Hand-over after the visit to the packaging-machine builder.

They need a low-inertia servo motor with a holding brake and multi-turn position feedback, for feed and indexing axes that start and stop all day. With the other customers in that trade, we expect to sell 3,000 a year.

**Duty.** 13.38 N·m held at standstill, 34.62 N·m peak, 4,250 rpm and 2.95 kW rated output, from a 400 V class drive. Rotor inertia no more than 0.0012 kg m². The brake gets 24 V and must hold at least 10 N·m when power is lost. Position must be absolute: 18 bits a turn, over 4,096 turns.

**Cable.** One cable carries power, brake and feedback. Its exit must turn to face the shaft end, either side or the rear, and survive a 200 N tug.

**Machine side.** The plate exists: an 82 mm pilot, 3 mm high on our side, and four M10 screws on a 130 mm circle, at the corners of a square. The screws go in from the motor's side through 12 mm holes. The shaft end is 19 k6 x 40 mm with a 6 mm key and an M6 centre thread. A belt pulls 700 N sideways at its middle; they want 15,000 bearing hours at 4,250 rpm.

**Room.** Body within a 125 mm square. The motor itself may reach 500 mm behind the mounting face, whichever way its cable exit points, and 160 mm above the shaft axis; the cable's own plug has room beyond that. 16 kg at most.

**Surroundings.** Dry, dusty air up to 40 °C with no forced cooling; IP50. Some users will later want a shaft seal (58 mm outside, for a 25 mm shaft), and the same front must accept it.

**Price.** Upper middle of the market. Reliability comes before the last saving, but it isn't a showpiece.

**Our means.** An ordinary motor works: machining, grinding, winding, resin work, presses and assembly. Outside suppliers cover castings of all kinds, plastics, rubber, sheet metal, forgings, profiles, tooling, electronics and standard components.

---

Distances "behind the face" are measured from the mounting face.

**What the belt, the drive and the plate demand**

1. **Load cases.** Peak torque is 34.62 N·m. The belt pulls 700 N at the middle of the shaft end, 22 mm in front of the face. At 4,250 rpm (445 rad/s), 2.95 kW is only 6.6 N·m, so standstill torque sets the winding heat.

2. **Direct drive.** A 3:1 gearhead would need a motor at 12,750 rpm, whose inertia counts ninefold at the output. The shaft is therefore the output.

**A long, thin motor between four screws**

3. **Stator diameter.** The M10 heads are 16 mm across, so their inner edges lie 57 mm from the axis. A 100 mm bore and relieved housing corners leave 3.5 mm of wall in the corners and about 2.5 mm to the heads. A 120 mm stator fits the 125 mm square but hits them.

4. **Rotor proportions.** For equal torque, inertia grows with diameter squared. A rotor a third wider would need about 0.0011 kg m² for core and magnets alone, and shaft and small parts would take it over the limit. I choose a 150 mm stack in a 54.2 mm bore. Core 0.00033, magnets 0.00028, shaft 0.00014 and small parts make about 0.0009 kg m².

5. **Poles and slots.** Twelve teeth with one coil each keep the end turns short. Eight poles on twelve slots cog every 15°. Six magnet rows at -5, 0, 5, 5, 0, -5° spread that step in thirds, and their symmetry cancels end thrust. A 0.3 mm glass band backs the magnet bond and leaves a 0.6 mm air gap.

6. **Winding.** Each coil has 92 turns; four in parallel make a phase. At an estimated 1.52 mWb a tooth, 11.4 A (16.1 A crest) gives 6 x 92 x 0.00152 x 16.1 = 13.5 N·m. The estimate at 33 A is 35.4 N·m, and cold back voltage at full speed is 338 V.

**Keeping the stator from turning when hot**

7. **Housing.** It is extruded 6063-T6. A casting 293 mm long with 1° draft would change by 5 mm a side, more than the corner wall. The housing's 0.77 dm³ weighs 2.1 kg in aluminium; in iron it would weigh 5.5 kg and take the motor from about 14 kg to over 17 kg.

8. **Torque path.** The stator is shrunk in by 0.1 mm. Aluminium outgrows steel, so the grip fades near 115 °C. Potting resin therefore fills four keyways, 2 mm deep, over 13.3 mm. Peak torque puts 34.62 / 0.051 / 4 = 170 N on each, or about 6 MPa.

9. **Insulation.** Slot liners stand 3 mm out of the stack and lap the plinths of moulded end caps, which lengthens the path from wire to core. A wiring board joins the 24 coil tails.

**A shaft for a belt**

10. **Bearings.** A 6205 sits 16 mm behind the face and a 6204 at 302 mm. The front one carries 700 x 331 / 285.5 = 812 N. With a 14 kN rating that is (14,000 / 812)³ = 5,100 million turns, or 20,000 hours. The rear one floats on a 130 N wave spring as the housing grows.

11. **Thrust.** A shoulder and a retaining ring hold the front outer ring. A shaft collar stops forward movement. Against a rearward push there is only the 25 m5 press fit, beside the spring's 130 N: simple, but pulleys must be drawn on with the M6 thread, never hammered.

12. **Shaft.** Stainless 420, ground at the seats. Counting only the 15.5 mm circle beside the keyway, peak torque gives 16 x 34,620 / (π x 15.5³) = 47 MPa. The belt adds 29 MPa of bending at the keyway's end, reversed every turn; fatigue there and at the sharp shoulder must be worked out before release.

**A brake that fails safe and a clean encoder**

13. **Brake.** Six springs press 545 N on a disc with two faces at 28 mm mean radius. At friction 0.4 it holds 2 x 0.4 x 545 x 0.028 = 12.2 N·m; 10 N·m needs 0.33. It sits in front of the rear shield. Behind the shield it would shed dust beside the encoder.

14. **Air gap.** Spacer 12.95 ±0.02, less armature 4.8 ±0.01 and disc 8 ±0.02, leaves 0.10 to 0.20 mm without shims. The hot coil should lift 660 N at 0.20 mm and stop lifting near 0.25 mm, so the worst brake has 0.05 mm for wear. It is a holding brake, not a stopping one, but a power cut in motion makes it stop the axis: how often it can is to be tested.

15. **Feedback.** A bought optical multi-turn encoder bolts to the shaft. A sheet spring stops its body turning and yields to shaft float.

**One cable that can face four ways**

16. **Connector.** A bought M40-class elbow swivels 325° on the encoder cover. At its 83 mm reach, 200 N loads the M4 stop screw with 200 x 83 / 19.5 = 850 N, or 97 MPa in shear. Bending its 3 mm free end gives 850 x 1.5 / 3.04 = 420 MPa; class 10.9 yields at 940 MPa. Only seal friction holds the chosen angle, so a sideways tug can turn the head to its stop.

17. **Leads.** Phase and earth leads are 2.5 mm²: 4.6 A/mm² at stall. The phase leads cross the shield in a silicone grommet; the earth lead starts at a screw on the shield's rear. All four lie in a hairpin behind the encoder, as slack for the swivel and for drawing the cover off.

**How 3,000 a year are made**

- Flange, shield and cover: A356 gravity die castings. They need draft, 1.2 mm of stock on machined faces and even walls. Pressure-die tooling is hard to repay here, and its pores could open into seal grooves.
- Housing: sawn profile, bored from both ends; every long feature follows the section.
- Laminations: 900,000 of each kind justify progressive dies.
- End caps and peg rings: moulded PPS-GF40, with draft and cored thick places.
- Shaft, brake body, hub, spacers and balance rings: turned.
- Armature and counter plate: laser-cut and ground. Friction disc: hot-pressed, then faced.
- Tether: laser-cut and bent. Grommets: die-cut. Slot liners: PPSU film, cut and folded hot. Brake springs: coiled from wire. Wiring board: etched FR4.
- Bought: magnets, bearings, encoder, connector, springs for the bearing, seals, keys and screws.

**Order of assembly**

1. Stack the stator, fit liners, caps and peg rings, wind, solder the board and add the thermistor.
2. Lower the housing, heated to 150 °C, over the stator; pot.
3. Press the shaft into the rotor core; bond and band the magnets; balance; fit the brake hub.
4. Lock the front bearing in the flange and press it onto the shaft by its inner ring. Guide the rotor in; fit four M6 screws.
5. Build the rear bearing and brake onto the shield. Pass the leads through the grommets, energise the brake, so that its disc is free to find the hub, press the shield on and fit its four M6 screws.
6. Fit earth lead, encoder and tether; align to the magnets.
7. Fit cover, connector and output key.

For encoder service the cover comes off rearwards; the lead slack needs trying on the first motor.

**Verdicts**

- Standstill and peak torque: to be tested; estimates exceed them by only 1 and 2 %.
- 4,250 rpm at 400 V: to be tested; the estimated 338 V of back voltage leaves 62 V for the winding's own drop. 2.95 kW in 40 °C air without a fan: to be tested; stall alone makes about 200 W of copper heat. Work out winding, bearing and encoder temperatures first.
- Inertia: met, about 0.0009 of 0.0012 kg m².
- Brake, 10 N·m: 12 N·m calculated; friction to be tested.
- 18 bits, 4,096 turns, one cable: met, by 18 + 12 bits and eight leads in one connector.
- Plate and shaft interfaces: met in size (pilot 82 x 3, holes 12 on 130, shaft end 19 x 40, key 6, M6). The k6 limits, +0.002 to +0.015 mm, and the pilot's fit aren't in the model yet and must be added.
- Bearing life: met for fatigue, 20,000 hours against 15,000. Grease life isn't shown; choose the grease for the hot bearing and calculate it.
- Body: met, 113 mm square of 125. Rearward reach: met, 445 mm of 500 with the connector turned back. Height above axis: met, 140 mm of 160.
- Mass, 16 kg: met; estimated at 12.7 kg, though summing the pieces gives nearer 14 kg. Weigh the first.
- Cable directions: met, by a swivel from -135 to 190°. 200 N tug: to be tested with the cable's plug on, which lengthens the lever; the stop screw is strong enough at the barrel's end, but the angle isn't held. That stays open: the head needs a lock, unless the buyer lets it turn.
- IP50: to be tested; there is no shaft seal as standard.
- Later seal: room met, by an empty 58 mm seat around a 24.9 mm land; the lip's wear on that land is to be tested.
- Price: not costed; due before release.

design.py (build123d, millimetres) builds the pieces and their assembly, and ends with product, the parts list, where each made piece names the folder of its shop programs. Its other words: bodies: what moves as one, the first standing still; joins: how the copies of a body hold; joints: a tree, each at 0 in the pose drawn; holds_by: the pair that keeps a setting, or hand, or load; flexible: thin and springy; stops: copies that meet at the end of a range; springs: their two ends; cables: drawn only; order: each copy with the way it comes from, and how far; show: about six seconds of the product at work; stands: false if it is held, hung or bolted down; mounted: what a wall, door or bench holds; in_place: wound, tied or threaded where it sits; carries: the load of its use; yearly: how many are made in a year; spec: the ratings, loads, sizes and flows of such a product; drives: what moves each axis; tools: tool points with their payload; tolerances: datums, sizes and fits that matter, by piece. Part 1 of 2:

FILE: design.py
"""Low-inertia servo motor, 130 mm bolt circle, with holding brake and multi-turn encoder.

Pieces on the motor's axis are built along their own Z, which points to the rear, with Y up.
A name that ends in _AT is a distance behind the flange's mounting face.
"""
import math

from build123d import *


# ---- Outline of the body
BODY = 112
RELIEF, RELIEF_R = 35.5, 8  # the corners are cut back to this, for the mounting screws
FLUTE_Y, FLUTE_R, FLUTE_DEPTH = 17, 12, 3.5
EDGE_R = 1.5
DRAFT, CORE_DRAFT = 1, 2
STOCK = 1.2  # on the machined faces of the gravity die castings
CAST_R = 1.5  # in their inside corners
LEAD, EDGE = 0.5, 0.3  # lead-in chamfer, broken edge

# ---- Front flange
FLANGE, FLANGE_T, FLANGE_R = 113, 18, 9
FLANGE_PARTED = FLANGE + 0.2  # across the die's parting, where the draft begins
FLANGE_BREAK = 0.5  # on the cast outline, which scatters more than a cut edge
AXIS_HEIGHT = FLANGE / 2
BOLT_CIRCLE, MOUNT_HOLE = 130, 12
PILOT_D, PILOT_H = 82, 3
SEAL_SEAT_D, SEAL_SEAT_AT = 58, 9  # stays empty: the shaft seal is an option
TIE_R, TIE_ANGLES = 56, (60, 120, 210, 330)  # M6 screws into both ends of the housing
VOID_R, SPARE_ANGLES = 56.5, (30, 150, 240, 300)  # voids in the housing's other four ribs
TIE_D, TIE_L, TIE_HOLE, TIE_THREAD = 6, 25, 6.6, 20
FLANGE_SINK_D, FLANGE_SINK = 12, 8
FRONT_BEARING = (25, 33.6, 52, 15)  # 6205-2RS: bore, inner ring, outside, width
FRONT_BEARING_AT = 16
BORE_CLIP_T, BORE_CLIP_GROOVE_D, BORE_CLIP_GROOVE_W = 2, 55, 2.15  # DIN 472 52 x 2
FLANGE_HUB_R, FLANGE_HUB_AT, FLANGE_LIP_D = 32.5, 35, 45
FLANGE_WALL, RIB_T = 4, 3.5

# ---- Spigots, sealed by O-rings 96 x 2
BORE_D = 100
SPIGOT_D, SPIGOT_L, SPIGOT_INNER_R = 99.92, 7, 46
SEAL_BORE, SEAL_CORD = 96, 2
GLAND_D, GLAND_W, GLAND_OFF = 96.8, 2.8, 1.2
FRONT_DOWEL, REAR_DOWEL = (19, -51.5), (-19, -51.5)
DOWEL_D, DOWEL_L, DOWEL_IN, DOWEL_HOLE = 4, 10, 6, 4.1

# ---- Housing
HOUSING_L = 293
EXTRUDED_BORE_D, PORT_D, VOID_D = 98.6, 5, 9
# Keyways in the bore, which the stator's resin fills; they run on past its front face, so that the housing can grow
RESIN_KEY_ANGLES, RESIN_KEY_R, RESIN_KEY_DEPTH, RESIN_KEY_AT, RESIN_KEY_L = (0, 90, 180, 270), 10, 2, 46, 16
RESIN_KEY_CENTRE_R = BORE_D / 2 + RESIN_KEY_DEPTH - RESIN_KEY_R
SHIELD_AT = FLANGE_T + HOUSING_L

# ---- Rear shield
SHIELD_T, SHIELD_SINK_D, SHIELD_SINK = 19, 11, 7
REAR_SPIGOT_L = 5.5
WEB_Z, WEB_T, WEB_HOLE_D = 7, 4, 36
REAR_BEARING = (20, 28.6, 47, 14)  # 6204-2RS
WAVE_GAP, BEARING_FLOAT = 2, 1.2  # behind and in front of the rear bearing; the hot housing grows 0.4 more than the shaft
HUB_END_Z = WEB_Z - WAVE_GAP - REAR_BEARING[3]
REAR_BEARING_AT = SHIELD_AT + HUB_END_Z
BRAKE_PILOT_D, BRAKE_PILOT_H = 56, 2
BRAKE_SEAT_Z = HUB_END_Z + BRAKE_PILOT_H
BOSS_D, BOSS_R, BOSS_Z = 9, 38, 15
TETHER_ANGLES, EARTH_ANGLE = (0, 180), 50
WINDOW_ANGLES, WINDOW_R, WINDOW_W, WINDOW_SPAN = (90, 210, 330), 39.5, 10, 34
LEAD_D, LEAD_R, GROMMET_T, GROMMET_SQUEEZE = 3, 40, 3, 1  # the phase leads in their grommet

# ---- Encoder cover
COVER_AT = SHIELD_AT + SHIELD_T
COVER_L, COVER_FLANGE_T, COVER_WALL, COVER_END_R = 77, 13, 3.5, 2
CUP_R, PAD_W, PAD_R = 53.7, 70, 6
COVER_SCREW_XY = ((50, 30), (-50, 30), (30, -50), (-30, -50))
COVER_SCREW_D, COVER_SCREW_L, COVER_SCREW_HOLE, COVER_THREAD = 5, 20, 5.5, 11.5
CONNECTOR_AT, CONNECTOR_HOLE_D = 362, 36
COVER_SEAT, BASE_THREAD, BASE_DRILL = REAR_SPIGOT_L + 0.5, 8.3, 9.6

# ---- Shaft: the end is IEC 60072 19 k6 x 40 with a DIN 6885 key and a DIN 332 M6 centre
SHAFT_END_D, SHAFT_END_L, SHAFT_SHOULDER_AT = 19, 40, -2
SHAFT_TIP_AT = SHAFT_SHOULDER_AT - SHAFT_END_L
END_THREAD_D, END_THREAD, END_SINK_D = 6, 16, 9
KEY, KEY_SEAT, KEY_SET_BACK = (6, 6, 32), 3.5, 3  # the motor is sold with this key
LAND_D, SEAT_TIGHT = 24.9, 0.01
FRONT_SEAT_FIT = (0.008, 0.017)  # 25 m5: this fit alone holds the shaft against thrust toward the rear
COLLAR_D, CORE_SEAT_D, NECK_D, HUB_SEAT_D, TAIL_D = 31, 28.06, 27, 24.96, 18  # the core seat is knurled
STUB_D, STUB_L, STUB_THREAD_D, STUB_THREAD = 9.98, 16, 4, 10

# ---- Stator: twelve slots
STACK_AT, STACK_L, SHEET = 66, 150, 0.5
LAYERS = round(STACK_L / SHEET)
STACK_END_AT = STACK_AT + STACK_L
TEETH = 12
TOOTH_ANGLES = [(k + 0.5) * 360 / TEETH for k in range(TEETH)]
SLOT_ANGLES = [k * 360 / TEETH for k in range(TEETH)]
STATOR_D, STATOR_BORE_D = 100.1, 54.2  # shrunk into the housing
TOOTH_W, SHOE_R, YOKE_R, TIP_R, SLOT_MOUTH, SLOT_FILLET = 7.5, 29.5, 44, 28.4, 2.6, 0.5
PEG_R, PEG_D, PEG_HOLE, PEG_L = 47.4, 2, 2.3, 9
NOTCH_R, NOTCH_DEPTH = 2, 0.6
LINER_T, LINER_PLAY, LINER_BEND_R, LINER_FLAP = 0.25, 0.025, 0.5, 2
LINER_CUFF, CUFF_PLAY = 3, 0.3  # the liner stands out of both ends of the stack, and laps the end caps' plinths
LINER_L = STACK_L + 2 * LINER_CUFF
PLINTH_H = LINER_CUFF + CUFF_PLAY
WOUND_AT, WOUND_L = STACK_AT - PLINTH_H, STACK_L + 2 * PLINTH_H  # the coils' straight sides, from crown to crown
WOUND_END_AT = WOUND_AT + WOUND_L
COIL_IN_R, COIL_OUT_R, COIL_CORE_R, COIL_GAP = 30.2, 42.9, 4.1, 0.6
TAIL_WIRE_D, TAIL_R, TAIL_ANGLE = 0.8, 38, 7.5
CAP_WALL, CAP_H, CAP_INNER_H, CAP_OUTER_W, CAP_INNER_W = 1.6, 14, 10, 21, 13
CAP_FOOT_R = 48.5  # the rear feet lie in the housing's bore as extruded
PEG_RING_IN_R, PEG_RING_OUT_R, PEG_RING_T = 46, 48.9, 2.5
BOARD_D, BOARD_BORE_D, BOARD_T, TAIL_HOLE_D = 97, 57, 1.6, 1
BOARD_AT = WOUND_END_AT + CAP_H
PHASE_PAD_R, PHASE_ANGLES, PHASE_HOLE_D = 44, (105, 90, 75), 2.4
SENSOR_R, SENSOR_ANGLE, SENSOR_D, SENSOR_L, SENSOR_SUNK, SENSOR_HOLE_D = 33.2, 330, 3, 12, 8, 3.2

# ---- Rotor: eight poles in six staggered rows
POLES, SKEW = 8, (-5, 0, 5, 5, 0, -5)
ROW_L = STACK_L / len(SKEW)
CORE_BORE_D, CORE_FLAT_R, CORE_TIP_R, CORE_HOLE_R, CORE_HOLE_D = 28, 22, 24.2, 18, 5.5
MAGNET_W, MAGNET_T, MAGNET_EDGE, MAGNET_PLAY = 16, 4.2, 1.5, 0.1
BAND_T = 0.3
BALANCE_D, BALANCE_T = 52, 6

# ---- Brake: spring-applied, 12 N m
BRAKE_D, BRAKE_L, BRAKE_BORE_D, BRAKE_CHAMFER = 80, 26, 28, 2
BRAKE_AT = SHIELD_AT + BRAKE_SEAT_Z - BRAKE_L
BRAKE_GROOVE_IN_R, BRAKE_GROOVE_OUT_R, BRAKE_GROOVE = 20.5, 29, 17.5
BRAKE_SCREW_R, BRAKE_SCREW_ANGLES, BRAKE_SCREW_D, BRAKE_SCREW_L, BRAKE_SCREW_HOLE = 35, (30, 150, 270), 4, 50, 4.5
BRAKE_THREAD = 11
BRAKE_LEAD_ANGLE, BRAKE_LEAD_Z, BRAKE_LEAD_HOLE, SLEEVE_BORE, SLEEVE_L = 210, 13, 5, 3.1, 11.5
SPRINGS, SPRING_R, SPRING_POCKET_D, SPRING_POCKET = 6, 34.5, 8.5, 19
SPRING_D, SPRING_WIRE, SPRING_COILS, SPRING_FREE = 8, 1.3, 9, 27.6
AIR_GAP, ARMATURE_T, DISC_T, COUNTER_T = 0.15, 4.8, 8, 3.8
SPACER_BAND, DISC_BAND, ARMATURE_BAND = 0.02, 0.02, 0.01  # plus or minus, on the three lengths that set the air gap
SPRING_L = SPRING_POCKET + AIR_GAP
ARMATURE_AT = BRAKE_AT - AIR_GAP - ARMATURE_T
DISC_AT = ARMATURE_AT - DISC_T
COUNTER_AT = DISC_AT - COUNTER_T
SPACER_D, SPACER_BORE, SPACER_L, GUIDE_W = 7, 4.2, AIR_GAP + ARMATURE_T + DISC_T, 7.4
PLATE_D, COUNTER_BORE_D, DISC_D, LINING_D, DISC_RELIEF = 83, 43, 61, 51, 0.5
HUB_AF, HUB_D, HUB_BORE, HUB_L, HUB_PLAY = 36, 41, 25, 20, 0.2
HUB_AT = BRAKE_AT - 7 - HUB_L
HUB_KEY, HUB_KEY_SEAT, HUB_KEYWAY_R, HUB_KEYWAY_W = (8, 7, 18), 4, 15.8, 8.04  # DIN 6885
SHAFT_CLIP_T, SHAFT_CLIP_GROOVE_D, SHAFT_CLIP_GROOVE_W = 1.2, 23.9, 1.3  # DIN 471 25 x 1.2

# ---- Encoder and its tether
ENCODER_AT = 330
ENCODER_D, ENCODER_FACE, ENCODER_DECK, ENCODER_L = 56, 3, 27, 44
ENCODER_SHAFT_D, ENCODER_WEB_Z, ENCODER_SCREW_R = 16, 20.5, 21
ENCODER_PAD_D, ENCODER_PAD_H = 7, 1.5  # they leave the tether's ring free to flex
PLUG_Y, PLUG_W, PLUG_T, PLUG_Z, PLUG_L, PLUG_PITCH, PLUG_GRIP = 18, 10, 4, 32, 14, 2, 0.06
TETHER_T, TETHER_BEND_R, TETHER_W, TETHER_RING_D, TETHER_HOLE_D = 0.3, 1.2, 16, 50, 32
TETHER_LEG_X, TETHER_TIP_X, TETHER_CORNER_R, TETHER_SLOT, M3_HOLE = 31, 43, 2, 9, 3.4
TETHER_AT = SHIELD_AT + BOSS_Z
TETHER_H = ENCODER_AT + ENCODER_FACE - TETHER_AT
LUG_T, LUG_L, LUG_BARREL, LUG_WIRE_Z, LUG_ANGLE, LOCK_WASHER_T = 0.8, 12, 5, 2.3, EARTH_ANGLE - 90, 0.5

# ---- The power leads lie in a hairpin behind the encoder: slack for the swivel, and for drawing the cover off
LOOP_AT, LOOP_R, LOOP_ANGLE, LOOP_BEND, LOOP_PITCH = 379, 44.5, 68, 12, 3.3
TIE_BAND_W, TIE_BAND_T = 2.5, 1

# ---- Connector: Z is up from the cover's pad, and the barrel points to -Y
BASE_W, BASE_R, BASE_SEAT, BASE_CONE, BASE_H, BASE_NECK_R = 57, 4, 13, 21, 26.5, 26
BASE_SCREW_PITCH, BASE_SCREW_D, BASE_SCREW_L = 46, 5, 20
SWIVEL_D, SWIVEL_FLOOR, WAY_D, SWIVEL_RANGE = 42, 12, 31, (-135, 190)
SWIVEL_SEAL_Z, BASE_SEAL_R, STOP_Z, STOP_D, STOP_L = 15.4, 21.5, 22, 4, 8
ELBOW_R, ELBOW_Z, ELBOW_FRONT, ELBOW_BACK, ELBOW_TOP = 27, 55.5, 41, 29, 27.8
BARREL_D, BARREL_L, BARREL_BORE, BARREL_COLLAR_D, BARREL_TAIL_D, BARREL_TAIL = 42, 42, 39.6, 54, 45, 8
INSERT_BACK, INSERT_FLOOR = 3, 19
POWER_PINS = ((-12.7, -0.5), (-6, 10), (6, 10), (12.7, -0.5))  # U, V, W, earth
SIGNAL_PINS = ((0, 0), (0, -7.3), (0, -14.3), (6.4, -11.5))  # data +, data -, brake +, brake -
POWER_PIN_D, SIGNAL_PIN_D, PIN_TAIL, PIN_L = 3.6, 2, 3, 43

UP = (Align.CENTER, Align.CENTER, Align.MIN)
CUT = Mode.SUBTRACT


def polar(radius, angle):
    return radius * math.cos(math.radians(angle)), radius * math.sin(math.radians(angle))


def ring_of(radius, angles, z=0):
    return [(*polar(radius, angle), z) for angle in angles]


def slope(length, angle=CORE_DRAFT):
    return length * math.tan(math.radians(angle))


def section(*points):
    """A half section through the Z axis, from (radius, z) corners."""
    with BuildSketch(Plane.XZ) as sketch:
        with BuildLine():
            Polyline(*points, close=True)
        make_face()
    return sketch.sketch


def tube_section(bore, outside, length, inner_lead=0.0, outer_lead=0.0):
    """The half section of a plain ring, with chamfers on its inner and outer edges."""
    a, b = bore / 2, outside / 2
    corners = [(a + inner_lead, 0), (b - outer_lead, 0), (b, outer_lead), (b, length - outer_lead),
               (b - outer_lead, length), (a + inner_lead, length), (a, length - inner_lead), (a, inner_lead)]
    return section(*dict.fromkeys(corners))


def drilled(diameter, depth, point=140):
    """A drilled hole from z = 0 downward, with its point."""
    r = diameter / 2
    return section((0, 0), (r, 0), (r, -depth), (0, -depth - r / math.tan(math.radians(point / 2))))


def strip(corners, thickness, inner_radius):
    """The section of a bent strip, from the corners of its middle line."""
    with BuildSketch() as sketch:
        with BuildLine(mode=Mode.PRIVATE) as middle:
            FilletPolyline(*corners, radius=inner_radius + thickness / 2)
        left, right = (middle.wire().offset_2d(thickness / 2, side=side, closed=False) for side in (Side.LEFT, Side.RIGHT))
        with BuildLine():
            add([left, right])
            for end in (0, 1):
                Line(left @ end, min((right @ 0, right @ 1), key=lambda p: (p - left @ end).length))
        make_face()
    return sketch.sketch


PITCH = {3: 0.5, 4: 0.7, 5: 0.8, 6: 1}


def tap_drill_depth(size, thread):
    return thread + 3 * PITCH[size]


def blind_hole(diameter, depth):
    with BuildPart() as hole:
        revolve(drilled(diameter, depth), Axis.Z)
    return hole.part


def tapped_hole(size, thread, depth=None):
    with BuildPart() as hole:
        revolve(drilled(size - PITCH[size], depth or tap_drill_depth(size, thread)), Axis.Z)
        with BuildSketch():
            Circle(size / 2)
        extrude(amount=-thread)
    return hole.part


def body_outline(z=0):
    """The section that housing, rear shield and cover flange share."""
    notch = BODY / 2
    with BuildSketch(Plane.XY.offset(z)) as outline:
        Rectangle(BODY, BODY)
        with GridLocations(2 * RELIEF + notch, 2 * RELIEF + notch, 2, 2):
            RectangleRounded(notch, notch, RELIEF_R, mode=CUT)
        with GridLocations(BODY + 2 * (FLUTE_R - FLUTE_DEPTH), 2 * FLUTE_Y, 2, 2):
            Circle(FLUTE_R, mode=CUT)
        fillet([v for v in outline.vertices() if max(abs(v.X), abs(v.Y)) > BODY / 2 - 0.01], EDGE_R)
    return outline.sketch


def corners_at(builder, z, inner_r, outer_r):
    """The edges that lie in the plane z, between two radii."""
    flat = [e for e in builder.edges() if all(abs((e @ t).Z - z) < 0.001 for t in (0, 0.5, 1))]
    return [e for e in flat if all(inner_r < math.hypot((e @ t).X, (e @ t).Y) < outer_r for t in (0, 0.25, 0.5, 0.75, 1))]


def spigot_line(root, way, length):
    """A spigot with its O-ring gland and lead-in, from the joint face at z = root to its tip."""
    r, g = SPIGOT_D / 2, GLAND_D / 2
    steps = [(r, 0), (r, GLAND_OFF), (g, GLAND_OFF), (g, GLAND_OFF + GLAND_W), (r, GLAND_OFF + GLAND_W), (r, length - LEAD), (r - LEAD, length)]
    return [(radius, root + way * along) for radius, along in steps]


def spigot_cut(root, way, length, inner_r):
    """What the lathe takes off a joint face and its spigot."""
    tip, clear = root + way * length, root + way * (length + 2)
    return section((BODY, root), *spigot_line(root, way, length), (inner_r, tip), (inner_r, clear), (BODY, clear))


# ======== Frame

def flange_casting():
    back, front = FLANGE_T + STOCK, -PILOT_H - STOCK
    spigot_r, tip = BORE_D / 2 + STOCK, FLANGE_T + SPIGOT_L + STOCK
    seal_r, seat_r = SEAL_SEAT_D / 2 - STOCK, FRONT_BEARING[2] / 2 - STOCK
    lip = FRONT_BEARING_AT + FRONT_BEARING[3] - STOCK
    with BuildPart() as casting:
        with BuildSketch(Plane.XY.offset(back)):
            RectangleRounded(FLANGE_PARTED, FLANGE_PARTED, FLANGE_R)
        extrude(amount=-FLANGE_T - 2 * STOCK, taper=DRAFT)
        revolve(section((0, front), (PILOT_D / 2 + STOCK, front), (PILOT_D / 2 + STOCK + 0.2, 0), (0, 0)), Axis.Z)
        revolve(section((0, back), (spigot_r + 0.2, back), (spigot_r, tip), (FLANGE_HUB_R, tip),
                        (FLANGE_HUB_R - slope(FLANGE_HUB_AT - tip), FLANGE_HUB_AT), (0, FLANGE_HUB_AT)), Axis.Z)
        fillet(corners_at(casting, -STOCK, 0, spigot_r) + corners_at(casting, back, 0, spigot_r + 1), CAST_R)
        # Six pockets between hub and spigot leave ribs
        with BuildSketch(Plane.XY.offset(tip)) as pockets:
            Circle(SPIGOT_INNER_R)
            Circle(FLANGE_HUB_R + 0.5, mode=CUT)
            with PolarLocations(0, 3):
                Rectangle(BODY, RIB_T, mode=CUT)
            fillet(pockets.vertices(), 2.5)
        extrude(amount=FLANGE_WALL - tip, taper=CORE_DRAFT, mode=CUT)
        # Cored bore
        revolve(section((0, front), (seal_r, front), (seal_r - 0.3, SEAL_SEAT_AT - STOCK), (seat_r + 0.2, SEAL_SEAT_AT - STOCK), (seat_r - 0.3, lip),
                        (FLANGE_LIP_D / 2, lip), (FLANGE_LIP_D / 2 - 0.2, FLANGE_HUB_AT), (0, FLANGE_HUB_AT)), Axis.Z, mode=CUT)
        # Cored mounting holes and screw sinks
        with BuildSketch(Plane.XY.offset(-STOCK)):
            with PolarLocations(BOLT_CIRCLE / 2, 4, 45):
                Circle(MOUNT_HOLE / 2 - 1)
        extrude(amount=FLANGE_T + 2 * STOCK, taper=1.5, mode=CUT)
        with BuildSketch(Plane.XY.offset(-STOCK)):
            with Locations(*ring_of(TIE_R, TIE_ANGLES)):
                Circle(FLANGE_SINK_D / 2 - 1)
        extrude(amount=FLANGE_SINK, taper=3, mode=CUT)
        # Savers under the housing's ribs
        with BuildSketch(Plane.XY.offset(back)):
            with Locations(*ring_of(VOID_R, SPARE_ANGLES)):
                Circle(3.3)
        extrude(amount=FLANGE_WALL - back, taper=3, mode=CUT)
        fillet(corners_at(casting, FLANGE_WALL, 0, BODY) + corners_at(casting, FLANGE_SINK - STOCK, BORE_D / 2, BODY)
               + corners_at(casting, SEAL_SEAT_AT - STOCK, seat_r + 1, seal_r), CAST_R)
    return casting.part


def flange_bore_line():
    """The turned bore, from the pilot's face inward, without the ring groove."""
    seal_r, seat_r, floor = SEAL_SEAT_D / 2, FRONT_BEARING[2] / 2, FRONT_BEARING_AT + FRONT_BEARING[3]
    return [(seal_r + LEAD, -PILOT_H), (seal_r, LEAD - PILOT_H), (seal_r, SEAL_SEAT_AT), (seat_r + LEAD, SEAL_SEAT_AT),
            (seat_r, SEAL_SEAT_AT + LEAD), (seat_r, floor), (FLANGE_LIP_D / 2 - 1, floor)]


def flange_face(builder, z):
    return builder.faces().filter_by(Plane.XY).filter_by_position(Axis.Z, z - 0.01, z + 0.01)[0]


def make_front_flange():
    with BuildPart() as flange:
        add(flange_casting())
        # Mounting face, pilot, seal seat and bearing seat
        revolve(section((BODY, 0), (PILOT_D / 2, 0), (PILOT_D / 2, LEAD - PILOT_H), (PILOT_D / 2 - LEAD, -PILOT_H), *flange_bore_line(),
                        (0, flange_bore_line()[-1][1]), (0, -2 * PILOT_H), (BODY, -2 * PILOT_H)), Axis.Z, mode=CUT)
        with Locations((0, 0, FRONT_BEARING_AT - BORE_CLIP_GROOVE_W)):
            Cylinder(BORE_CLIP_GROOVE_D / 2, BORE_CLIP_GROOVE_W, align=UP, mode=CUT)
        revolve(spigot_cut(FLANGE_T, 1, SPIGOT_L, FLANGE_HUB_R + 1.5), Axis.Z, mode=CUT)
        with PolarLocations(BOLT_CIRCLE / 2, 4, 45):
            Hole(MOUNT_HOLE / 2)
        with Locations(*ring_of(TIE_R, TIE_ANGLES)):
            Hole(TIE_HOLE / 2)
            Cylinder(FLANGE_SINK_D / 2, FLANGE_SINK, align=UP, mode=CUT)
        with Locations((*FRONT_DOWEL, FLANGE_T)):
            add(blind_hole(DOWEL_HOLE, DOWEL_IN), mode=CUT)
        # Broken edges: the outline on both faces, and the mouths of mounting holes and screw sinks
        chamfer([edge for z in (0, FLANGE_T) for edge in flange_face(flange, z).outer_wire().edges()], FLANGE_BREAK)
        chamfer([edge for z in (0, FLANGE_T) for edge in flange_face(flange, z).edges().filter_by(GeomType.CIRCLE)
                 if round(2 * edge.radius, 2) in (MOUNT_HOLE, FLANGE_SINK_D)], EDGE)
    return flange.part


def housing_section():
    with BuildSketch() as profile:
        add(body_outline())
        Circle(EXTRUDED_BORE_D / 2, mode=CUT)
        with Locations(*ring_of(TIE_R, TIE_ANGLES)):
            Circle(PORT_D / 2, mode=CUT)
        with Locations(*ring_of(VOID_R, SPARE_ANGLES)):
            Circle(VOID_D / 2, mode=CUT)
    return profile.sketch


def resin_keys():
    with BuildSketch() as keys:
        with Locations(*ring_of(RESIN_KEY_CENTRE_R, RESIN_KEY_ANGLES)):
            Circle(RESIN_KEY_R)
        Circle(EXTRUDED_BORE_D / 2, mode=CUT)
    return keys.sketch


def make_housing():
    r = BORE_D / 2
    with BuildPart() as housing:
        extrude(housing_section(), HOUSING_L)
        for end, depth in ((Plane.XY.rotated((180, 0, 0)), STACK_END_AT - FLANGE_T), (Plane.XY.offset(HOUSING_L), SPIGOT_L + 2)):
            # The front bore ends in the stator's shoulder; the rear one takes the shield
            revolve(end * section((0, 0), (r + LEAD, 0), (r, -2 * LEAD), (r, -depth), (0, -depth)), Axis.Z, mode=CUT)
        extrude(Pos(0, 0, RESIN_KEY_AT - FLANGE_T) * resin_keys(), RESIN_KEY_L, mode=CUT)
        with Locations(*ring_of(TIE_R, TIE_ANGLES), *ring_of(TIE_R, TIE_ANGLES, HOUSING_L)):
            Cylinder(TIE_D / 2, 2 * TIE_THREAD, mode=CUT)
        with Locations(Location((*FRONT_DOWEL, 0), (180, 0, 0)), (*REAR_DOWEL, HOUSING_L)):
            add(blind_hole(DOWEL_D, DOWEL_IN + 2), mode=CUT)
    return housing.part


def window_outline(width):
    """A window for leads in the shield's web; its middle lies toward +X."""
    with BuildSketch() as window:
        with BuildLine(mode=Mode.PRIVATE) as middle:
            CenterArc((0, 0), WINDOW_R, -WINDOW_SPAN / 2, WINDOW_SPAN)
        SlotArc(middle.edges()[0], width)
    return window.sketch


def shield_casting():
    spigot_r, seat_r = BORE_D / 2 + STOCK, REAR_BEARING[2] / 2 - STOCK
    front, back, web_back = -SPIGOT_L - STOCK, SHIELD_T + REAR_SPIGOT_L + STOCK, WEB_Z + WEB_T
    hub_r, hub_end = BRAKE_PILOT_D / 2 + STOCK, HUB_END_Z - STOCK
    with BuildPart() as casting:
        extrude(body_outline(-STOCK), SHIELD_T + 2 * STOCK, taper=DRAFT)
        revolve(section((0, front), (spigot_r, front), (spigot_r + 0.2, 0), (spigot_r + 0.2, SHIELD_T), (spigot_r, back), (0, back)), Axis.Z)
        # Brake side and encoder side of the web
        revolve(section((0, front), (SPIGOT_INNER_R, front), (SPIGOT_INNER_R - slope(WEB_Z - front), WEB_Z), (0, WEB_Z)), Axis.Z, mode=CUT)
        revolve(section((0, back), (SPIGOT_INNER_R, back), (SPIGOT_INNER_R - slope(back - web_back), web_back), (0, web_back)), Axis.Z, mode=CUT)
        # Bearing hub
        revolve(section((0, hub_end), (hub_r, hub_end), (hub_r + slope(WEB_Z - hub_end), WEB_Z), (0, WEB_Z)), Axis.Z)
        fillet(corners_at(casting, WEB_Z, 0, BODY) + corners_at(casting, web_back, 0, BODY), CAST_R)
        # Brake bosses on ribs
        with BuildSketch(Plane.XY.offset(BRAKE_SEAT_Z - STOCK)):
            with PolarLocations(BRAKE_SCREW_R - 2.5, 3, BRAKE_SCREW_ANGLES[0]):
                SlotOverall(BOSS_D + 5, BOSS_D)
        extrude(amount=WEB_Z - BRAKE_SEAT_Z + STOCK + 1, taper=-CORE_DRAFT)
        with BuildSketch(Plane.XY.offset(0)):
            with PolarLocations(SPIGOT_INNER_R - 4, 3, BRAKE_SCREW_ANGLES[0]):
                Rectangle(10, RIB_T)
        extrude(amount=WEB_Z + 1, taper=-CORE_DRAFT)
        revolve(section((0, hub_end), (seat_r + 0.2, hub_end), (seat_r - 0.3, WEB_Z - STOCK), (WEB_HOLE_D / 2, WEB_Z - STOCK),
                        (WEB_HOLE_D / 2 - 0.2, web_back), (0, web_back)), Axis.Z, mode=CUT)
        fillet(corners_at(casting, WEB_Z - STOCK, WEB_HOLE_D / 2 + 1, seat_r), CAST_R)
        # Bosses for the tether and the earth screw
        with BuildSketch(Plane.XY.offset(BOSS_Z + STOCK)):
            with Locations(*ring_of(BOSS_R, (*TETHER_ANGLES, EARTH_ANGLE))):
                Circle(BOSS_D / 2)
        extrude(amount=web_back - BOSS_Z - STOCK - 1, taper=-3)
        # Windows for the leads
        with BuildSketch(Plane.XY.offset(WEB_Z - CAST_R)):
            with PolarLocations(0, len(WINDOW_ANGLES), WINDOW_ANGLES[0]):
                add(window_outline(WINDOW_W))
        extrude(amount=WEB_T + 2 * CAST_R, dir=(0, 0, 1), taper=CORE_DRAFT, mode=CUT)
        # Cored screw sinks
        with BuildSketch(Plane.XY.offset(SHIELD_T + STOCK)):
            with Locations(*ring_of(TIE_R, TIE_ANGLES)):
                Circle(SHIELD_SINK_D / 2 - 1.2)
        extrude(amount=-SHIELD_SINK, taper=3, mode=CUT)
    return casting.part


def shield_hub_line():
    """Brake seat, brake pilot and bearing seat, from the outside inward."""
    pilot_r, seat_r, end = BRAKE_PILOT_D / 2 - 0.02, REAR_BEARING[2] / 2 + 0.01, HUB_END_Z
    return [(SPIGOT_INNER_R - 3, BRAKE_SEAT_Z), (pilot_r, BRAKE_SEAT_Z), (pilot_r, end + LEAD), (pilot_r - LEAD, end),
            (seat_r + LEAD, end), (seat_r, end + LEAD), (seat_r, WEB_Z), (WEB_HOLE_D / 2 - 1, WEB_Z)]


def make_rear_shield():
    with BuildPart() as shield:
        add(shield_casting())
        revolve(spigot_cut(0, -1, SPIGOT_L, SPIGOT_INNER_R - 3), Axis.Z, mode=CUT)
        revolve(spigot_cut(SHIELD_T, 1, REAR_SPIGOT_L, SPIGOT_INNER_R - 3), Axis.Z, mode=CUT)
        revolve(section(*shield_hub_line(), (0, WEB_Z), (0, -SHIELD_T), (SPIGOT_INNER_R - 3, -SHIELD_T)), Axis.Z, mode=CUT)
        with Locations(*ring_of(TIE_R, TIE_ANGLES, SHIELD_T)):
            CounterBoreHole(TIE_HOLE / 2, SHIELD_SINK_D / 2, SHIELD_SINK)
        with Locations(*[(x, y, SHIELD_T) for x, y in COVER_SCREW_XY]):
            add(tapped_hole(COVER_SCREW_D, COVER_THREAD), mode=CUT)
        with Locations(*[Location(p, (180, 0, 0)) for p in ring_of(BRAKE_SCREW_R, BRAKE_SCREW_ANGLES, BRAKE_SEAT_Z)]):
            add(tapped_hole(BRAKE_SCREW_D, BRAKE_THREAD), mode=CUT)
        with Locations(Location((*REAR_DOWEL, 0), (180, 0, 0))):
            add(blind_hole(DOWEL_HOLE, DOWEL_IN), mode=CUT)
        for size, angles in ((3, TETHER_ANGLES), (4, [EARTH_ANGLE])):
            with Locations(*ring_of(BOSS_R, angles, BOSS_Z)):
                Cylinder(BOSS_D / 2 + 1, 2, align=UP, mode=CUT)
                Hole(size / 2)
    return shield.part


def make_lead_grommet():
    # Squeezed into a window, it grips the phase leads, or guards a pair of thin leads in its middle hole
    with BuildPart() as grommet:
        with BuildSketch():
            add(window_outline(WINDOW_W + GROMMET_SQUEEZE))
            with Locations(*ring_of(LEAD_R, [angle - WINDOW_ANGLES[0] for angle in PHASE_ANGLES])):
                Circle(LEAD_D / 2, mode=CUT)
        extrude(amount=GROMMET_T)
    return grommet.part


def cover_casting():
    pad_top = BODY / 2 + slope(COVER_L, DRAFT) + STOCK
    inner_r, floor = BORE_D / 2 - STOCK, COVER_L - COVER_WALL
    with BuildPart() as casting:
        # Round cup with the connector's pad
        with BuildSketch(Plane.XY.offset(-STOCK)) as cup:
            Circle(CUP_R)
            with Locations((0, pad_top / 2)):
                RectangleRounded(PAD_W, pad_top, PAD_R)
            fillet([v for v in cup.vertices() if abs(math.hypot(v.X, v.Y) - CUP_R) < 0.01 and v.Y > 1], PAD_R)
        extrude(amount=COVER_L + STOCK, taper=DRAFT)
        fillet(casting.faces().sort_by(Axis.Z)[-1].edges(), COVER_END_R)
        extrude(body_outline(-STOCK), COVER_FLANGE_T + STOCK, taper=DRAFT)
        # Encoder chamber
        with BuildPart(mode=CUT) as chamber:
            revolve(section((0, -STOCK), (inner_r, -STOCK), (inner_r - slope(floor, DRAFT), floor), (0, floor)), Axis.Z)
            fillet(chamber.edges().filter_by(GeomType.CIRCLE).sort_by(Axis.Z)[-1], COVER_END_R)
    return casting.part


def make_encoder_cover():
    r, depth = BORE_D / 2, COVER_SEAT
    with BuildPart() as cover:
        add(cover_casting())
        revolve(section((BODY, 0), (r + LEAD, 0), (r, 2 * LEAD), (r, depth), (0, depth), (0, -2), (BODY, -2)), Axis.Z, mode=CUT)
        split(bisect_by=Plane.XZ.offset(-BODY / 2), keep=Keep.TOP)
        with Locations(*COVER_SCREW_XY):
            Hole(COVER_SCREW_HOLE / 2)
        pad = Plane((0, BODY / 2, CONNECTOR_AT - COVER_AT), z_dir=(0, 1, 0))
        with BuildSketch(pad):
            Circle(CONNECTOR_HOLE_D / 2)
        extrude(amount=-BODY / 4, mode=CUT)
        # These threads lie outside the connector's seal, so they are blind
        with Locations(pad), GridLocations(BASE_SCREW_PITCH, BASE_SCREW_PITCH, 2, 2):
            add(tapped_hole(BASE_SCREW_D, BASE_THREAD, BASE_DRILL), mode=CUT)
    return cover.part


# ======== Stator

def in_slot(along, across):
    """A point given along and across a tooth, seen from the middle of the slot beside it."""
    point = Vector(along, -across).rotate(Axis.Z, 180 / TEETH)
    return point.X, point.Y


def slot_corners(inset=0.0):
    """Shoe, root and back of one half of a slot."""
    back = YOKE_R - inset
    return [in_slot(SHOE_R + 0.8 * inset, TOOTH_W / 2 + inset), in_slot(back, TOOTH_W / 2 + inset), (back / math.cos(math.pi / TEETH), 0)]


def both_sides(half):
    return half + [(x, -y) for x, y in half[-2::-1]]


def slot_line():
    return both_sides([(STATOR_BORE_D / 2 - 1, SLOT_MOUTH / 2), (TIP_R, SLOT_MOUTH / 2), *slot_corners()])


def slot_outline():
    with BuildSketch() as slot:
        with BuildLine():
            Polyline(*slot_line(), close=True)
        make_face()
        fillet([v for v in slot.vertices() if v.X > TIP_R + 0.5], SLOT_FILLET)
    return slot.sketch


def make_stator_lamination():
    with BuildPart() as lamination:
        with BuildSketch():
            Circle(STATOR_D / 2)
            Circle(STATOR_BORE_D / 2, mode=CUT)
            with PolarLocations(0, TEETH):
                add(slot_outline(), mode=CUT)
            with Locations(*ring_of(PEG_R, TOOTH_ANGLES)):
                Circle(PEG_HOLE / 2, mode=CUT)
            with Locations(*ring_of(BORE_D / 2 + NOTCH_R - NOTCH_DEPTH, TOOTH_ANGLES)):
                Circle(NOTCH_R, mode=CUT)
        extrude(amount=SHEET)
    return lamination.part


def liner_line():
    """The middle of the liner's film, corner by corner."""
    corners = slot_corners(LINER_PLAY + LINER_T / 2)
    way = (Vector(TIP_R, SLOT_MOUTH / 2) - Vector(slot_corners()[0])).normalized()
    flap = Vector(corners[0]) + way * LINER_FLAP
    return both_sides([(flap.X, flap.Y), *corners])


def make_slot_liner():
    with BuildPart() as liner:
        extrude(strip(liner_line(), LINER_T, LINER_BEND_R), LINER_L, dir=(0, 0, 1))
    return liner.part


def make_end_cap():
    """X runs outward along the tooth; the plinth, below z = 0, stands on the stack's end face."""
    inner, outer = COIL_IN_R - 0.1, COIL_OUT_R + 0.1
    with BuildPart() as cap:
        # Crown that the wire runs over
        with BuildSketch(Plane.YZ.offset(inner - CAP_WALL / 2)):
            Circle(COIL_CORE_R)
            split(bisect_by=Plane.XZ, keep=Keep.BOTTOM)
        extrude(amount=outer - inner + CAP_WALL)
        # Inner and outer cheek
        with BuildSketch():
            with Locations((inner - CAP_WALL / 2, 0)):
                Rectangle(CAP_WALL, CAP_INNER_W)
        extrude(amount=CAP_INNER_H, taper=DRAFT)
        with BuildSketch():
            with Locations((outer + CAP_WALL / 2, 0)):
                Rectangle(CAP_WALL, CAP_OUTER_W)
        extrude(amount=CAP_H, taper=DRAFT)
        # Wire grooves
        with BuildSketch(Plane.YZ.offset(outer - 1)):
            with Locations((-CAP_OUTER_W / 4, CAP_H), (CAP_OUTER_W / 4, CAP_H)):
                Trapezoid(2.4, CAP_H, 88, rotation=180)
        extrude(amount=CAP_WALL + 2, mode=CUT)
        # Foot under the peg ring, forked round its peg; the ring's bore backs the outer cheek
        with BuildSketch():
            Circle(CAP_FOOT_R)
            with Locations((outer + CAP_WALL / 2, 0)):
                Rectangle(2 * CAP_H, CAP_OUTER_W - 2, align=(Align.MIN, Align.CENTER), mode=Mode.INTERSECT)
            with Locations((PEG_R + PEG_HOLE / 2, 0)):
                SlotCenterToCenter(PEG_HOLE, PEG_HOLE, mode=CUT)
        extrude(amount=CAP_WALL)
        # The plinth follows tooth and yoke; the cuffs of two liners lap it and keep the cap on its tooth
        with BuildSketch() as plinth:
            with Locations((inner - CAP_WALL, 0)):
                Rectangle(YOKE_R - inner + CAP_WALL, TOOTH_W, align=(Align.MIN, Align.CENTER))
            with Locations((YOKE_R, 0)):
                Rectangle(CAP_WALL, CAP_OUTER_W - 2, align=(Align.MIN, Align.CENTER))
            fillet(plinth.vertices().group_by(Axis.X)[1].sort_by(lambda v: abs(v.Y))[:2], SLOT_FILLET)
        extrude(amount=-PLINTH_H, taper=CORE_DRAFT)
        # Plinth and crown are cored from below
        with BuildSketch() as hollow:
            with Locations(((inner + outer) / 2, 0)):
                RectangleRounded(outer - inner - 1, TOOTH_W - 2 * CAP_WALL, 1.5)
        extrude(hollow.sketch, COIL_CORE_R - CAP_WALL - 0.5, taper=25, mode=CUT)
        extrude(hollow.sketch, -PLINTH_H, taper=-DRAFT, mode=CUT)
    return cap.part


def make_peg_ring():
    with BuildPart() as ring:
        revolve(tube_section(2 * PEG_RING_IN_R, 2 * PEG_RING_OUT_R, PEG_RING_T), Axis.Z)
        with BuildSketch():
            with Locations(*ring_of(PEG_R, TOOTH_ANGLES)):
                Circle(PEG_D / 2)
        extrude(amount=-PEG_L, taper=0.5)
        chamfer(ring.edges().group_by(Axis.Z)[0], 0.3)
    return ring.part


def make_coil():
    """One tooth coil: it fills half of each slot beside its tooth. Its two tails reach the wiring board."""
    with BuildPart() as coil:
        with BuildSketch() as side:
            with BuildLine():
                Polyline((COIL_IN_R, COIL_CORE_R), (COIL_OUT_R, COIL_CORE_R),
                         *[(r, slope(r, 180 / TEETH) - COIL_GAP) for r in (COIL_OUT_R, COIL_IN_R)], close=True)
            make_face()
        extrude(side.sketch, WOUND_L / 2, dir=(0, 0, 1))
        revolve(side.sketch, Axis.X, -90)
        mirror(about=Plane.XZ)
        mirror(about=Plane.XY.offset(WOUND_L / 2))
        with Locations(*ring_of(TAIL_R, (-TAIL_ANGLE, TAIL_ANGLE), WOUND_L + COIL_CORE_R)):
            Cylinder(TAIL_WIRE_D / 2, CAP_H - COIL_CORE_R + BOARD_T + 1, align=UP)
    return coil.part


def make_potting():
    """Resin round both coil heads, joined through the gaps between the coils. It keys and bonds the stator to the housing, whose shrink fit fades at 115 C."""
    inner_r, half, head = STATOR_BORE_D / 2 + 0.2, 180 / TEETH, PLINTH_H + CAP_H
    with BuildPart() as resin:
        with BuildPart(mode=Mode.PRIVATE) as sector:
            for z, outer_r in ((-head, BORE_D / 2), (STACK_L, EXTRUDED_BORE_D / 2)):
                revolve(section((inner_r, z), (outer_r, z), (outer_r, z + head), (inner_r, z + head)).rotate(Axis.Z, -half), Axis.Z, 2 * half)
            with BuildSketch(Plane.XY.offset(-PLINTH_H)):
                RegularPolygon(YOKE_R + CAP_WALL, TEETH, major_radius=False, rotation=half)
                Circle(TIP_R, mode=CUT)
            extrude(amount=WOUND_L, mode=CUT)
            with Locations(Pos(0, 0, -PLINTH_H) * Rot(180, 0, 0), Pos(0, 0, STACK_L + PLINTH_H)):
                add(make_end_cap(), mode=CUT)
            with Locations((0, 0, -PLINTH_H)):
                add(make_coil(), mode=CUT)
            with Locations(Pos(0, 0, -PLINTH_H - CAP_WALL) * Rot(180, 0, half), Pos(0, 0, STACK_L + PLINTH_H + CAP_WALL) * Rot(0, 0, half)):
                add(make_peg_ring(), mode=CUT)
        with PolarLocations(0, TEETH, half):
            add([solid for solid in sector.solids() if solid.volume > 500])
        with PolarLocations((COIL_IN_R + COIL_OUT_R) / 2 + 1, TEETH):
            with Locations((0, 0, -PLINTH_H)):
                Box(COIL_OUT_R - COIL_IN_R, 2 * COIL_GAP - 0.2, WOUND_L, align=UP)
        extrude(Pos(0, 0, -head) * resin_keys(), RESIN_KEY_AT + RESIN_KEY_L - STACK_AT + head)
        with Locations((*polar(SENSOR_R, SENSOR_ANGLE), STACK_L + head - SENSOR_SUNK)):
            Cylinder(SENSOR_D / 2, SENSOR_L, align=UP, mode=CUT)
    return resin.part


def make_wiring_board():
    with BuildPart() as board:
        with BuildSketch():
            Circle(BOARD_D / 2)
            Circle(BOARD_BORE_D / 2, mode=CUT)
            with PolarLocations(TAIL_R, 2 * TEETH, TAIL_ANGLE):
                Circle(TAIL_HOLE_D / 2, mode=CUT)
            with Locations(*ring_of(PHASE_PAD_R, PHASE_ANGLES)):
                Circle(PHASE_HOLE_D / 2, mode=CUT)
            with Locations(polar(SENSOR_R, SENSOR_ANGLE)):
                Circle(SENSOR_HOLE_D / 2, mode=CUT)
        extrude(amount=BOARD_T)
    return board.part


def make_thermistor():
    with BuildPart() as probe:
        Cylinder(SENSOR_D / 2, SENSOR_L, align=UP)
    return probe.part


# ======== Rotor

def shaft_steps():
    """Each step of the shaft, from the front: diameter, where it ends, and its chamfer's length and drop."""
    front_seat, rear_seat = FRONT_BEARING[0] + SEAT_TIGHT, REAR_BEARING[0] + SEAT_TIGHT
    return [(SHAFT_END_D, SHAFT_SHOULDER_AT, 1, 1),
            (LAND_D, FRONT_BEARING_AT - 1, 1, 1),
            (front_seat, FRONT_BEARING_AT + FRONT_BEARING[3], 1, (front_seat - LAND_D) / 2),
            (COLLAR_D, STACK_AT - BALANCE_T, 0, 0),
            (CORE_SEAT_D, STACK_END_AT + BALANCE_T + 2, 2, (CORE_SEAT_D - NECK_D) / 2),
            (NECK_D, HUB_AT, 0, 0),
            (HUB_SEAT_D, REAR_BEARING_AT, LEAD, LEAD),
            (rear_seat, REAR_BEARING_AT + REAR_BEARING[3] + 1, LEAD, LEAD),
            (TAIL_D, ENCODER_AT, LEAD, LEAD),
            (STUB_D, ENCODER_AT + STUB_L, LEAD, LEAD)]


def shaft_line():
    """The shaft's outline as (radius, z); a chamfer sits on the end of a step that faces away from the collar."""
    line, start = [], SHAFT_TIP_AT
    for diameter, end, lead, drop in shaft_steps():
        r = diameter / 2
        if end < STACK_AT:
            line += [(r - drop, start), (r, start + lead), (r, end)]
        else:
            line += [(r, start), (r, end - lead), (r - drop, end)]
        start = end
    return list(dict.fromkeys((round(r, 3), z) for r, z in line))


def make_shaft():
    rear = ENCODER_AT + STUB_L
    with BuildPart() as shaft:
        revolve(section((0, SHAFT_TIP_AT), *shaft_line(), (0, rear)), Axis.Z)
        # Groove for the hub's retaining ring
        revolve(Pos(0, 0, HUB_AT + HUB_L) * tube_section(SHAFT_CLIP_GROOVE_D, COLLAR_D, SHAFT_CLIP_GROOVE_W), Axis.Z, mode=CUT)
        # Tapped centres
        for place, size, thread, sink in ((Location((0, 0, SHAFT_TIP_AT), (180, 0, 0)), END_THREAD_D, END_THREAD, END_SINK_D),
                                          (Location((0, 0, rear)), STUB_THREAD_D, STUB_THREAD, STUB_THREAD_D + 1)):
            with Locations(place):
                add(tapped_hole(size, thread), mode=CUT)
            revolve(place * section((0, 0), (sink / 2, 0), (0, -slope(sink / 2, 60))), Axis.Z, mode=CUT)
        # Keyways, both underneath; the output one is open at the end
        with BuildSketch(Plane.XZ.offset(SHAFT_END_D / 2 - KEY_SEAT)):
            with Locations((0, SHAFT_TIP_AT)):
                SlotOverall(2 * (KEY[2] + KEY_SET_BACK), KEY[0], rotation=90)
        extrude(amount=KEY[1], mode=CUT)
        with BuildSketch(Plane.XZ.offset(HUB_BORE / 2 - HUB_KEY_SEAT)):
            with Locations((0, HUB_AT + HUB_L / 2)):
                SlotOverall(HUB_KEY[2], HUB_KEY[0], rotation=90)
        extrude(amount=HUB_KEY[1], mode=CUT)
    return shaft.part


def make_rotor_lamination():
    with BuildPart() as lamination:
        with BuildSketch():
            Circle(CORE_TIP_R)
            with PolarLocations(CORE_FLAT_R, POLES):
                Rectangle(MAGNET_T, MAGNET_W + 2 * MAGNET_PLAY, align=(Align.MIN, Align.CENTER), mode=CUT)
            Circle(CORE_BORE_D / 2, mode=CUT)
            with PolarLocations(CORE_HOLE_R, POLES):
                Circle(CORE_HOLE_D / 2, mode=CUT)
        extrude(amount=SHEET)
    return lamination.part


def make_magnet():
    half = MAGNET_W / 2
    with BuildPart() as magnet:
        with BuildSketch():
            with BuildLine():
                Polyline((MAGNET_EDGE, half), (0, half), (0, -half), (MAGNET_EDGE, -half))
                ThreePointArc((MAGNET_EDGE, -half), (MAGNET_T, 0), (MAGNET_EDGE, half))
            make_face()
        extrude(amount=ROW_L - 2 * MAGNET_PLAY, dir=(0, 0, 1))
    return magnet.part


def plain_ring(bore, outside, length, inner_lead=0.0, outer_lead=0.0):
    with BuildPart() as ring:
        revolve(tube_section(bore, outside, length, inner_lead, outer_lead), Axis.Z)
    return ring.part


def make_magnet_band():
    inside = 2 * (CORE_FLAT_R + MAGNET_T)
    return plain_ring(inside, inside + 2 * BAND_T, STACK_L)


def make_balance_ring():
    return plain_ring(CORE_BORE_D, BALANCE_D, BALANCE_T, LEAD, LEAD)


# ======== Brake

def brake_recess_line():
    """The recess for the shield's pilot; its floor stays clear of the floating rear bearing."""
    bore_r, pilot_r, floor = BRAKE_BORE_D / 2, BRAKE_PILOT_D / 2 + 0.02, BRAKE_L - BRAKE_PILOT_H - BEARING_FLOAT
    return [(pilot_r + EDGE, BRAKE_L), (pilot_r, BRAKE_L - EDGE), (pilot_r, floor), (bore_r + 1.5, floor), (bore_r, floor - 1.5)]


def make_brake_body():
    bore_r, r = BRAKE_BORE_D / 2, BRAKE_D / 2
    with BuildPart() as body:
        revolve(section((bore_r + LEAD, 0), (r - EDGE, 0), (r, EDGE), (r, BRAKE_L - BRAKE_CHAMFER), (r - BRAKE_CHAMFER, BRAKE_L), *brake_recess_line(), (bore_r, LEAD)), Axis.Z)
        revolve(tube_section(2 * BRAKE_GROOVE_IN_R, 2 * BRAKE_GROOVE_OUT_R, BRAKE_GROOVE), Axis.Z, mode=CUT)
        with PolarLocations(SPRING_R, SPRINGS):
            Cylinder(SPRING_POCKET_D / 2, SPRING_POCKET, align=UP, mode=CUT)
        with Locations(*ring_of(BRAKE_SCREW_R, BRAKE_SCREW_ANGLES)):
            Hole(BRAKE_SCREW_HOLE / 2)
        with BuildSketch(Plane((*polar(r, BRAKE_LEAD_ANGLE), BRAKE_LEAD_Z), z_dir=polar(1, BRAKE_LEAD_ANGLE))):
            Circle(BRAKE_LEAD_HOLE / 2)
        extrude(amount=BRAKE_GROOVE_OUT_R - r - 1, mode=CUT)
    return body.part


def make_brake_coil():
    return plain_ring(2 * BRAKE_GROOVE_IN_R + 0.2, 2 * BRAKE_GROOVE_OUT_R - 0.2, BRAKE_GROOVE - 0.5, LEAD, LEAD)


def make_lead_sleeve():
    return plain_ring(SLEEVE_BORE, BRAKE_LEAD_HOLE + 0.1, SLEEVE_L, 0, EDGE)


def make_armature():
    with BuildPart() as armature:
        with BuildSketch() as outline:
            Circle(BRAKE_D / 2)
            # Three open guides ride on the spacers and carry the torque
            with PolarLocations(BRAKE_SCREW_R + GUIDE_W / 2, 3, BRAKE_SCREW_ANGLES[0]):
                SlotCenterToCenter(GUIDE_W, GUIDE_W, mode=CUT)
            fillet([v for v in outline.vertices() if math.hypot(v.X, v.Y) > BRAKE_D / 2 - 0.01 and abs(v.Y) > 1], 1)
            Circle(BRAKE_BORE_D / 2, mode=CUT)
        extrude(amount=ARMATURE_T)
    return armature.part


def make_counter_plate():
    with BuildPart() as plate:
        with BuildSketch() as outline:
            Circle(DISC_D / 2 + 3)
            with PolarLocations(PLATE_D / 2 - 10, 3, BRAKE_SCREW_ANGLES[0]):
                SlotOverall(20, PLATE_D - 2 * BRAKE_SCREW_R)
            fillet([v for v in outline.vertices() if abs(math.hypot(v.X, v.Y) - DISC_D / 2 - 3) < 0.01 and abs(v.Y) > 1], 2)
            Circle(COUNTER_BORE_D / 2, mode=CUT)
            with Locations(*ring_of(BRAKE_SCREW_R, BRAKE_SCREW_ANGLES)):
                Circle(BRAKE_SCREW_HOLE / 2, mode=CUT)
        extrude(amount=COUNTER_T)
    return plate.part


def make_spacer():
    return plain_ring(SPACER_BORE, SPACER_D, SPACER_L, 0, EDGE)


def make_brake_spring():
    return plain_ring(SPRING_D - 2 * SPRING_WIRE, SPRING_D, SPRING_L)


def make_friction_disc(stock=0.0):
    """Only the rim rubs. It is moulded with stock on both faces, and faced to the thickness that sets the brake's gap."""
    r, lining_r = DISC_D / 2, LINING_D / 2
    with BuildPart() as disc:
        low, high = -stock, DISC_T + stock
        revolve(section((0, DISC_RELIEF), (lining_r - DISC_RELIEF, DISC_RELIEF), (lining_r + stock, low), (r - slope(DISC_T - low, DRAFT), low),
                        (r + slope(stock, DRAFT), high), (lining_r + stock, high), (lining_r - DISC_RELIEF, DISC_T - DISC_RELIEF), (0, DISC_T - DISC_RELIEF)), Axis.Z)
        # The hexagon is widest where the hub enters
        with BuildSketch(Plane.XY.offset(DISC_T)) as socket:
            RegularPolygon((HUB_AF + HUB_PLAY) / 2, 6, major_radius=False, rotation=30)
            fillet(socket.vertices(), 1)
        extrude(amount=-DISC_T, taper=-DRAFT / 2, mode=CUT)
        chamfer(corners_at(disc, DISC_RELIEF, 0, HUB_D / 2 + 1), LEAD)
    return disc.part

def make_brake_hub():
    """The keyway lies toward +X, under a corner of the hexagon."""
    with BuildPart() as hub:
        with BuildSketch():
            RegularPolygon(HUB_AF / 2, 6, major_radius=False)
        extrude(amount=HUB_L)
        revolve(tube_section(HUB_BORE, HUB_D, HUB_L, LEAD, 1), Axis.Z, mode=Mode.INTERSECT)
        Box(HUB_KEYWAY_R, HUB_KEYWAY_W, HUB_L, align=(Align.MIN, Align.CENTER, Align.MIN), mode=CUT)
    return hub.part


# ======== Encoder

def tether_line():
    low, high = TETHER_T / 2, TETHER_H - TETHER_T / 2
    return [(-TETHER_TIP_X, low), (-TETHER_LEG_X, low), (-TETHER_LEG_X, high), (TETHER_LEG_X, high), (TETHER_LEG_X, low), (TETHER_TIP_X, low)]


def make_tether():
    """Stiff against turning, soft along the shaft. The slotted feet set the encoder's angle."""
    with BuildPart() as tether:
        extrude(Plane.XZ * strip(tether_line(), TETHER_T, TETHER_BEND_R), TETHER_W / 2, both=True)
        fillet(tether.edges().filter_by(Axis.Z).filter_by(lambda e: abs(e.center().X) > TETHER_TIP_X - 0.1), TETHER_CORNER_R)
        with Locations((0, 0, TETHER_H - TETHER_T)):
            Cylinder(TETHER_RING_D / 2, TETHER_T, align=UP)
        Hole(TETHER_HOLE_D / 2)
        with PolarLocations(ENCODER_SCREW_R, 2, 90):
            Hole(M3_HOLE / 2)
        with BuildSketch():
            with Locations(*ring_of(BOSS_R, TETHER_ANGLES)):
                SlotOverall(TETHER_SLOT, M3_HOLE, rotation=90)
        extrude(amount=TETHER_T, mode=CUT)
    return tether.part


def make_encoder_body():
    r, bore_r, face = ENCODER_D / 2, ENCODER_SHAFT_D / 2 + 0.03, ENCODER_FACE + ENCODER_PAD_H
    with BuildPart() as body:
        revolve(section((bore_r, face), (r - 1, face), (r, face + 1), (r, ENCODER_DECK), (r - 4, ENCODER_DECK),
                        (r - 4, ENCODER_DECK - 8), (bore_r, ENCODER_DECK - 8)), Axis.Z)
        with Locations(*ring_of(ENCODER_SCREW_R, (90, 270), ENCODER_FACE)):
            Cylinder(ENCODER_PAD_D / 2, ENCODER_PAD_H, align=UP)
            Cylinder(1.5, 8, align=UP, mode=CUT)
    return body.part


def make_encoder_shaft():
    """Hollow shaft with the code disc."""
    r, disc_r, disc_z, end = ENCODER_SHAFT_D / 2, ENCODER_D / 2 - 6, ENCODER_DECK - 4, ENCODER_DECK + 6
    with BuildPart() as shaft:
        revolve(section((5.5, 0), (r, 0), (r, disc_z - 4), (r + 4, disc_z - 4), (r + 4, disc_z), (disc_r, disc_z), (disc_r, disc_z + 1), (r, disc_z + 1),
                        (r, end), (4, end), (4, ENCODER_WEB_Z), (2.25, ENCODER_WEB_Z), (2.25, STUB_L + 0.5), (5, STUB_L + 0.5), (5, 0.5)), Axis.Z)
    return shaft.part


def make_encoder_board():
    top = ENCODER_DECK + BOARD_T
    with BuildPart() as board:
        revolve(Pos(0, 0, ENCODER_DECK) * tube_section(ENCODER_SHAFT_D + 3, ENCODER_D - 3.2, BOARD_T), Axis.Z)
        # Chips, turn counter and the optical head under the board
        with Locations(*ring_of(17.5, (0, 180, 225), top)):
            Box(7, 7, 1.5, align=UP)
        with Locations(*ring_of(17.5, (275, 320), top)):
            Cylinder(6, 6, align=UP)
        with Locations((0, -18, ENCODER_DECK - 2)):
            Box(8, 6, 2, align=UP)
        # Keyed socket
        with Locations((0, PLUG_Y, top)):
            Box(PLUG_W + 2, PLUG_T + 3, 10, align=UP)
        with Locations((0, PLUG_Y, PLUG_Z)):
            add(make_encoder_plug(PLUG_W - PLUG_GRIP), mode=CUT)
    return board.part


def make_encoder_cap():
    r, top = ENCODER_D / 2, ENCODER_L - 4
    with BuildPart() as cap:
        revolve(section((r, ENCODER_DECK), (r, top - 1.5), (r - 1.5, top), (4.5, top), (4.5, top - 1.2), (r - 1.5, top - 1.2 - 0.8), (r - 1.5, ENCODER_DECK)), Axis.Z)
        with Locations((0, PLUG_Y, ENCODER_DECK)):
            Box(PLUG_W + 3, PLUG_T + 4, ENCODER_L, align=UP, mode=CUT)
    return cap.part


def make_encoder_plug(width=PLUG_W):
    with BuildPart() as plug:
        Box(width, PLUG_T, PLUG_L, align=UP)
        with Locations((0, PLUG_T / 2, 0)):
            Box(2, 1.4, PLUG_L, align=UP)
    return plug.part


def make_earth_terminal():
    with BuildPart() as lug:
        with BuildSketch():
            Circle(4)
            Rectangle(LUG_L, 4, align=(Align.MIN, Align.CENTER))
            Circle(2.15, mode=CUT)
        extrude(amount=LUG_T)
        with BuildSketch(Plane.YZ.offset(LUG_L - LUG_BARREL)):
            with Locations((0, LUG_WIRE_Z)):
                Circle(2.2)
        extrude(amount=LUG_BARREL)
    return lug.part


def make_lock_washer():
    return plain_ring(4.3, 8, LOCK_WASHER_T)


def loop_angle(lane, side):
    """Where one of the four power leads enters (-1) or leaves (1) the hairpin; lane 0 is the innermost."""
    return LOOP_ANGLE + side * math.degrees((LOOP_BEND + lane * LOOP_PITCH) / LOOP_R)


def make_cable_tie():
    first, last = loop_angle(3, -1), loop_angle(0, -1)
    with BuildPart() as tie:
        with BuildSketch():
            with BuildLine(mode=Mode.PRIVATE) as middle:
                CenterArc((0, 0), LOOP_R, first, last - first)
            SlotArc(middle.edges()[0], LEAD_D + 2 * TIE_BAND_T)
            with PolarLocations(LOOP_R - LEAD_D, 1, (first + last) / 2):
                Rectangle(4, 4.5)
            SlotArc(middle.edges()[0], LEAD_D, mode=CUT)
        extrude(amount=TIE_BAND_W / 2, both=True)
    return tie.part
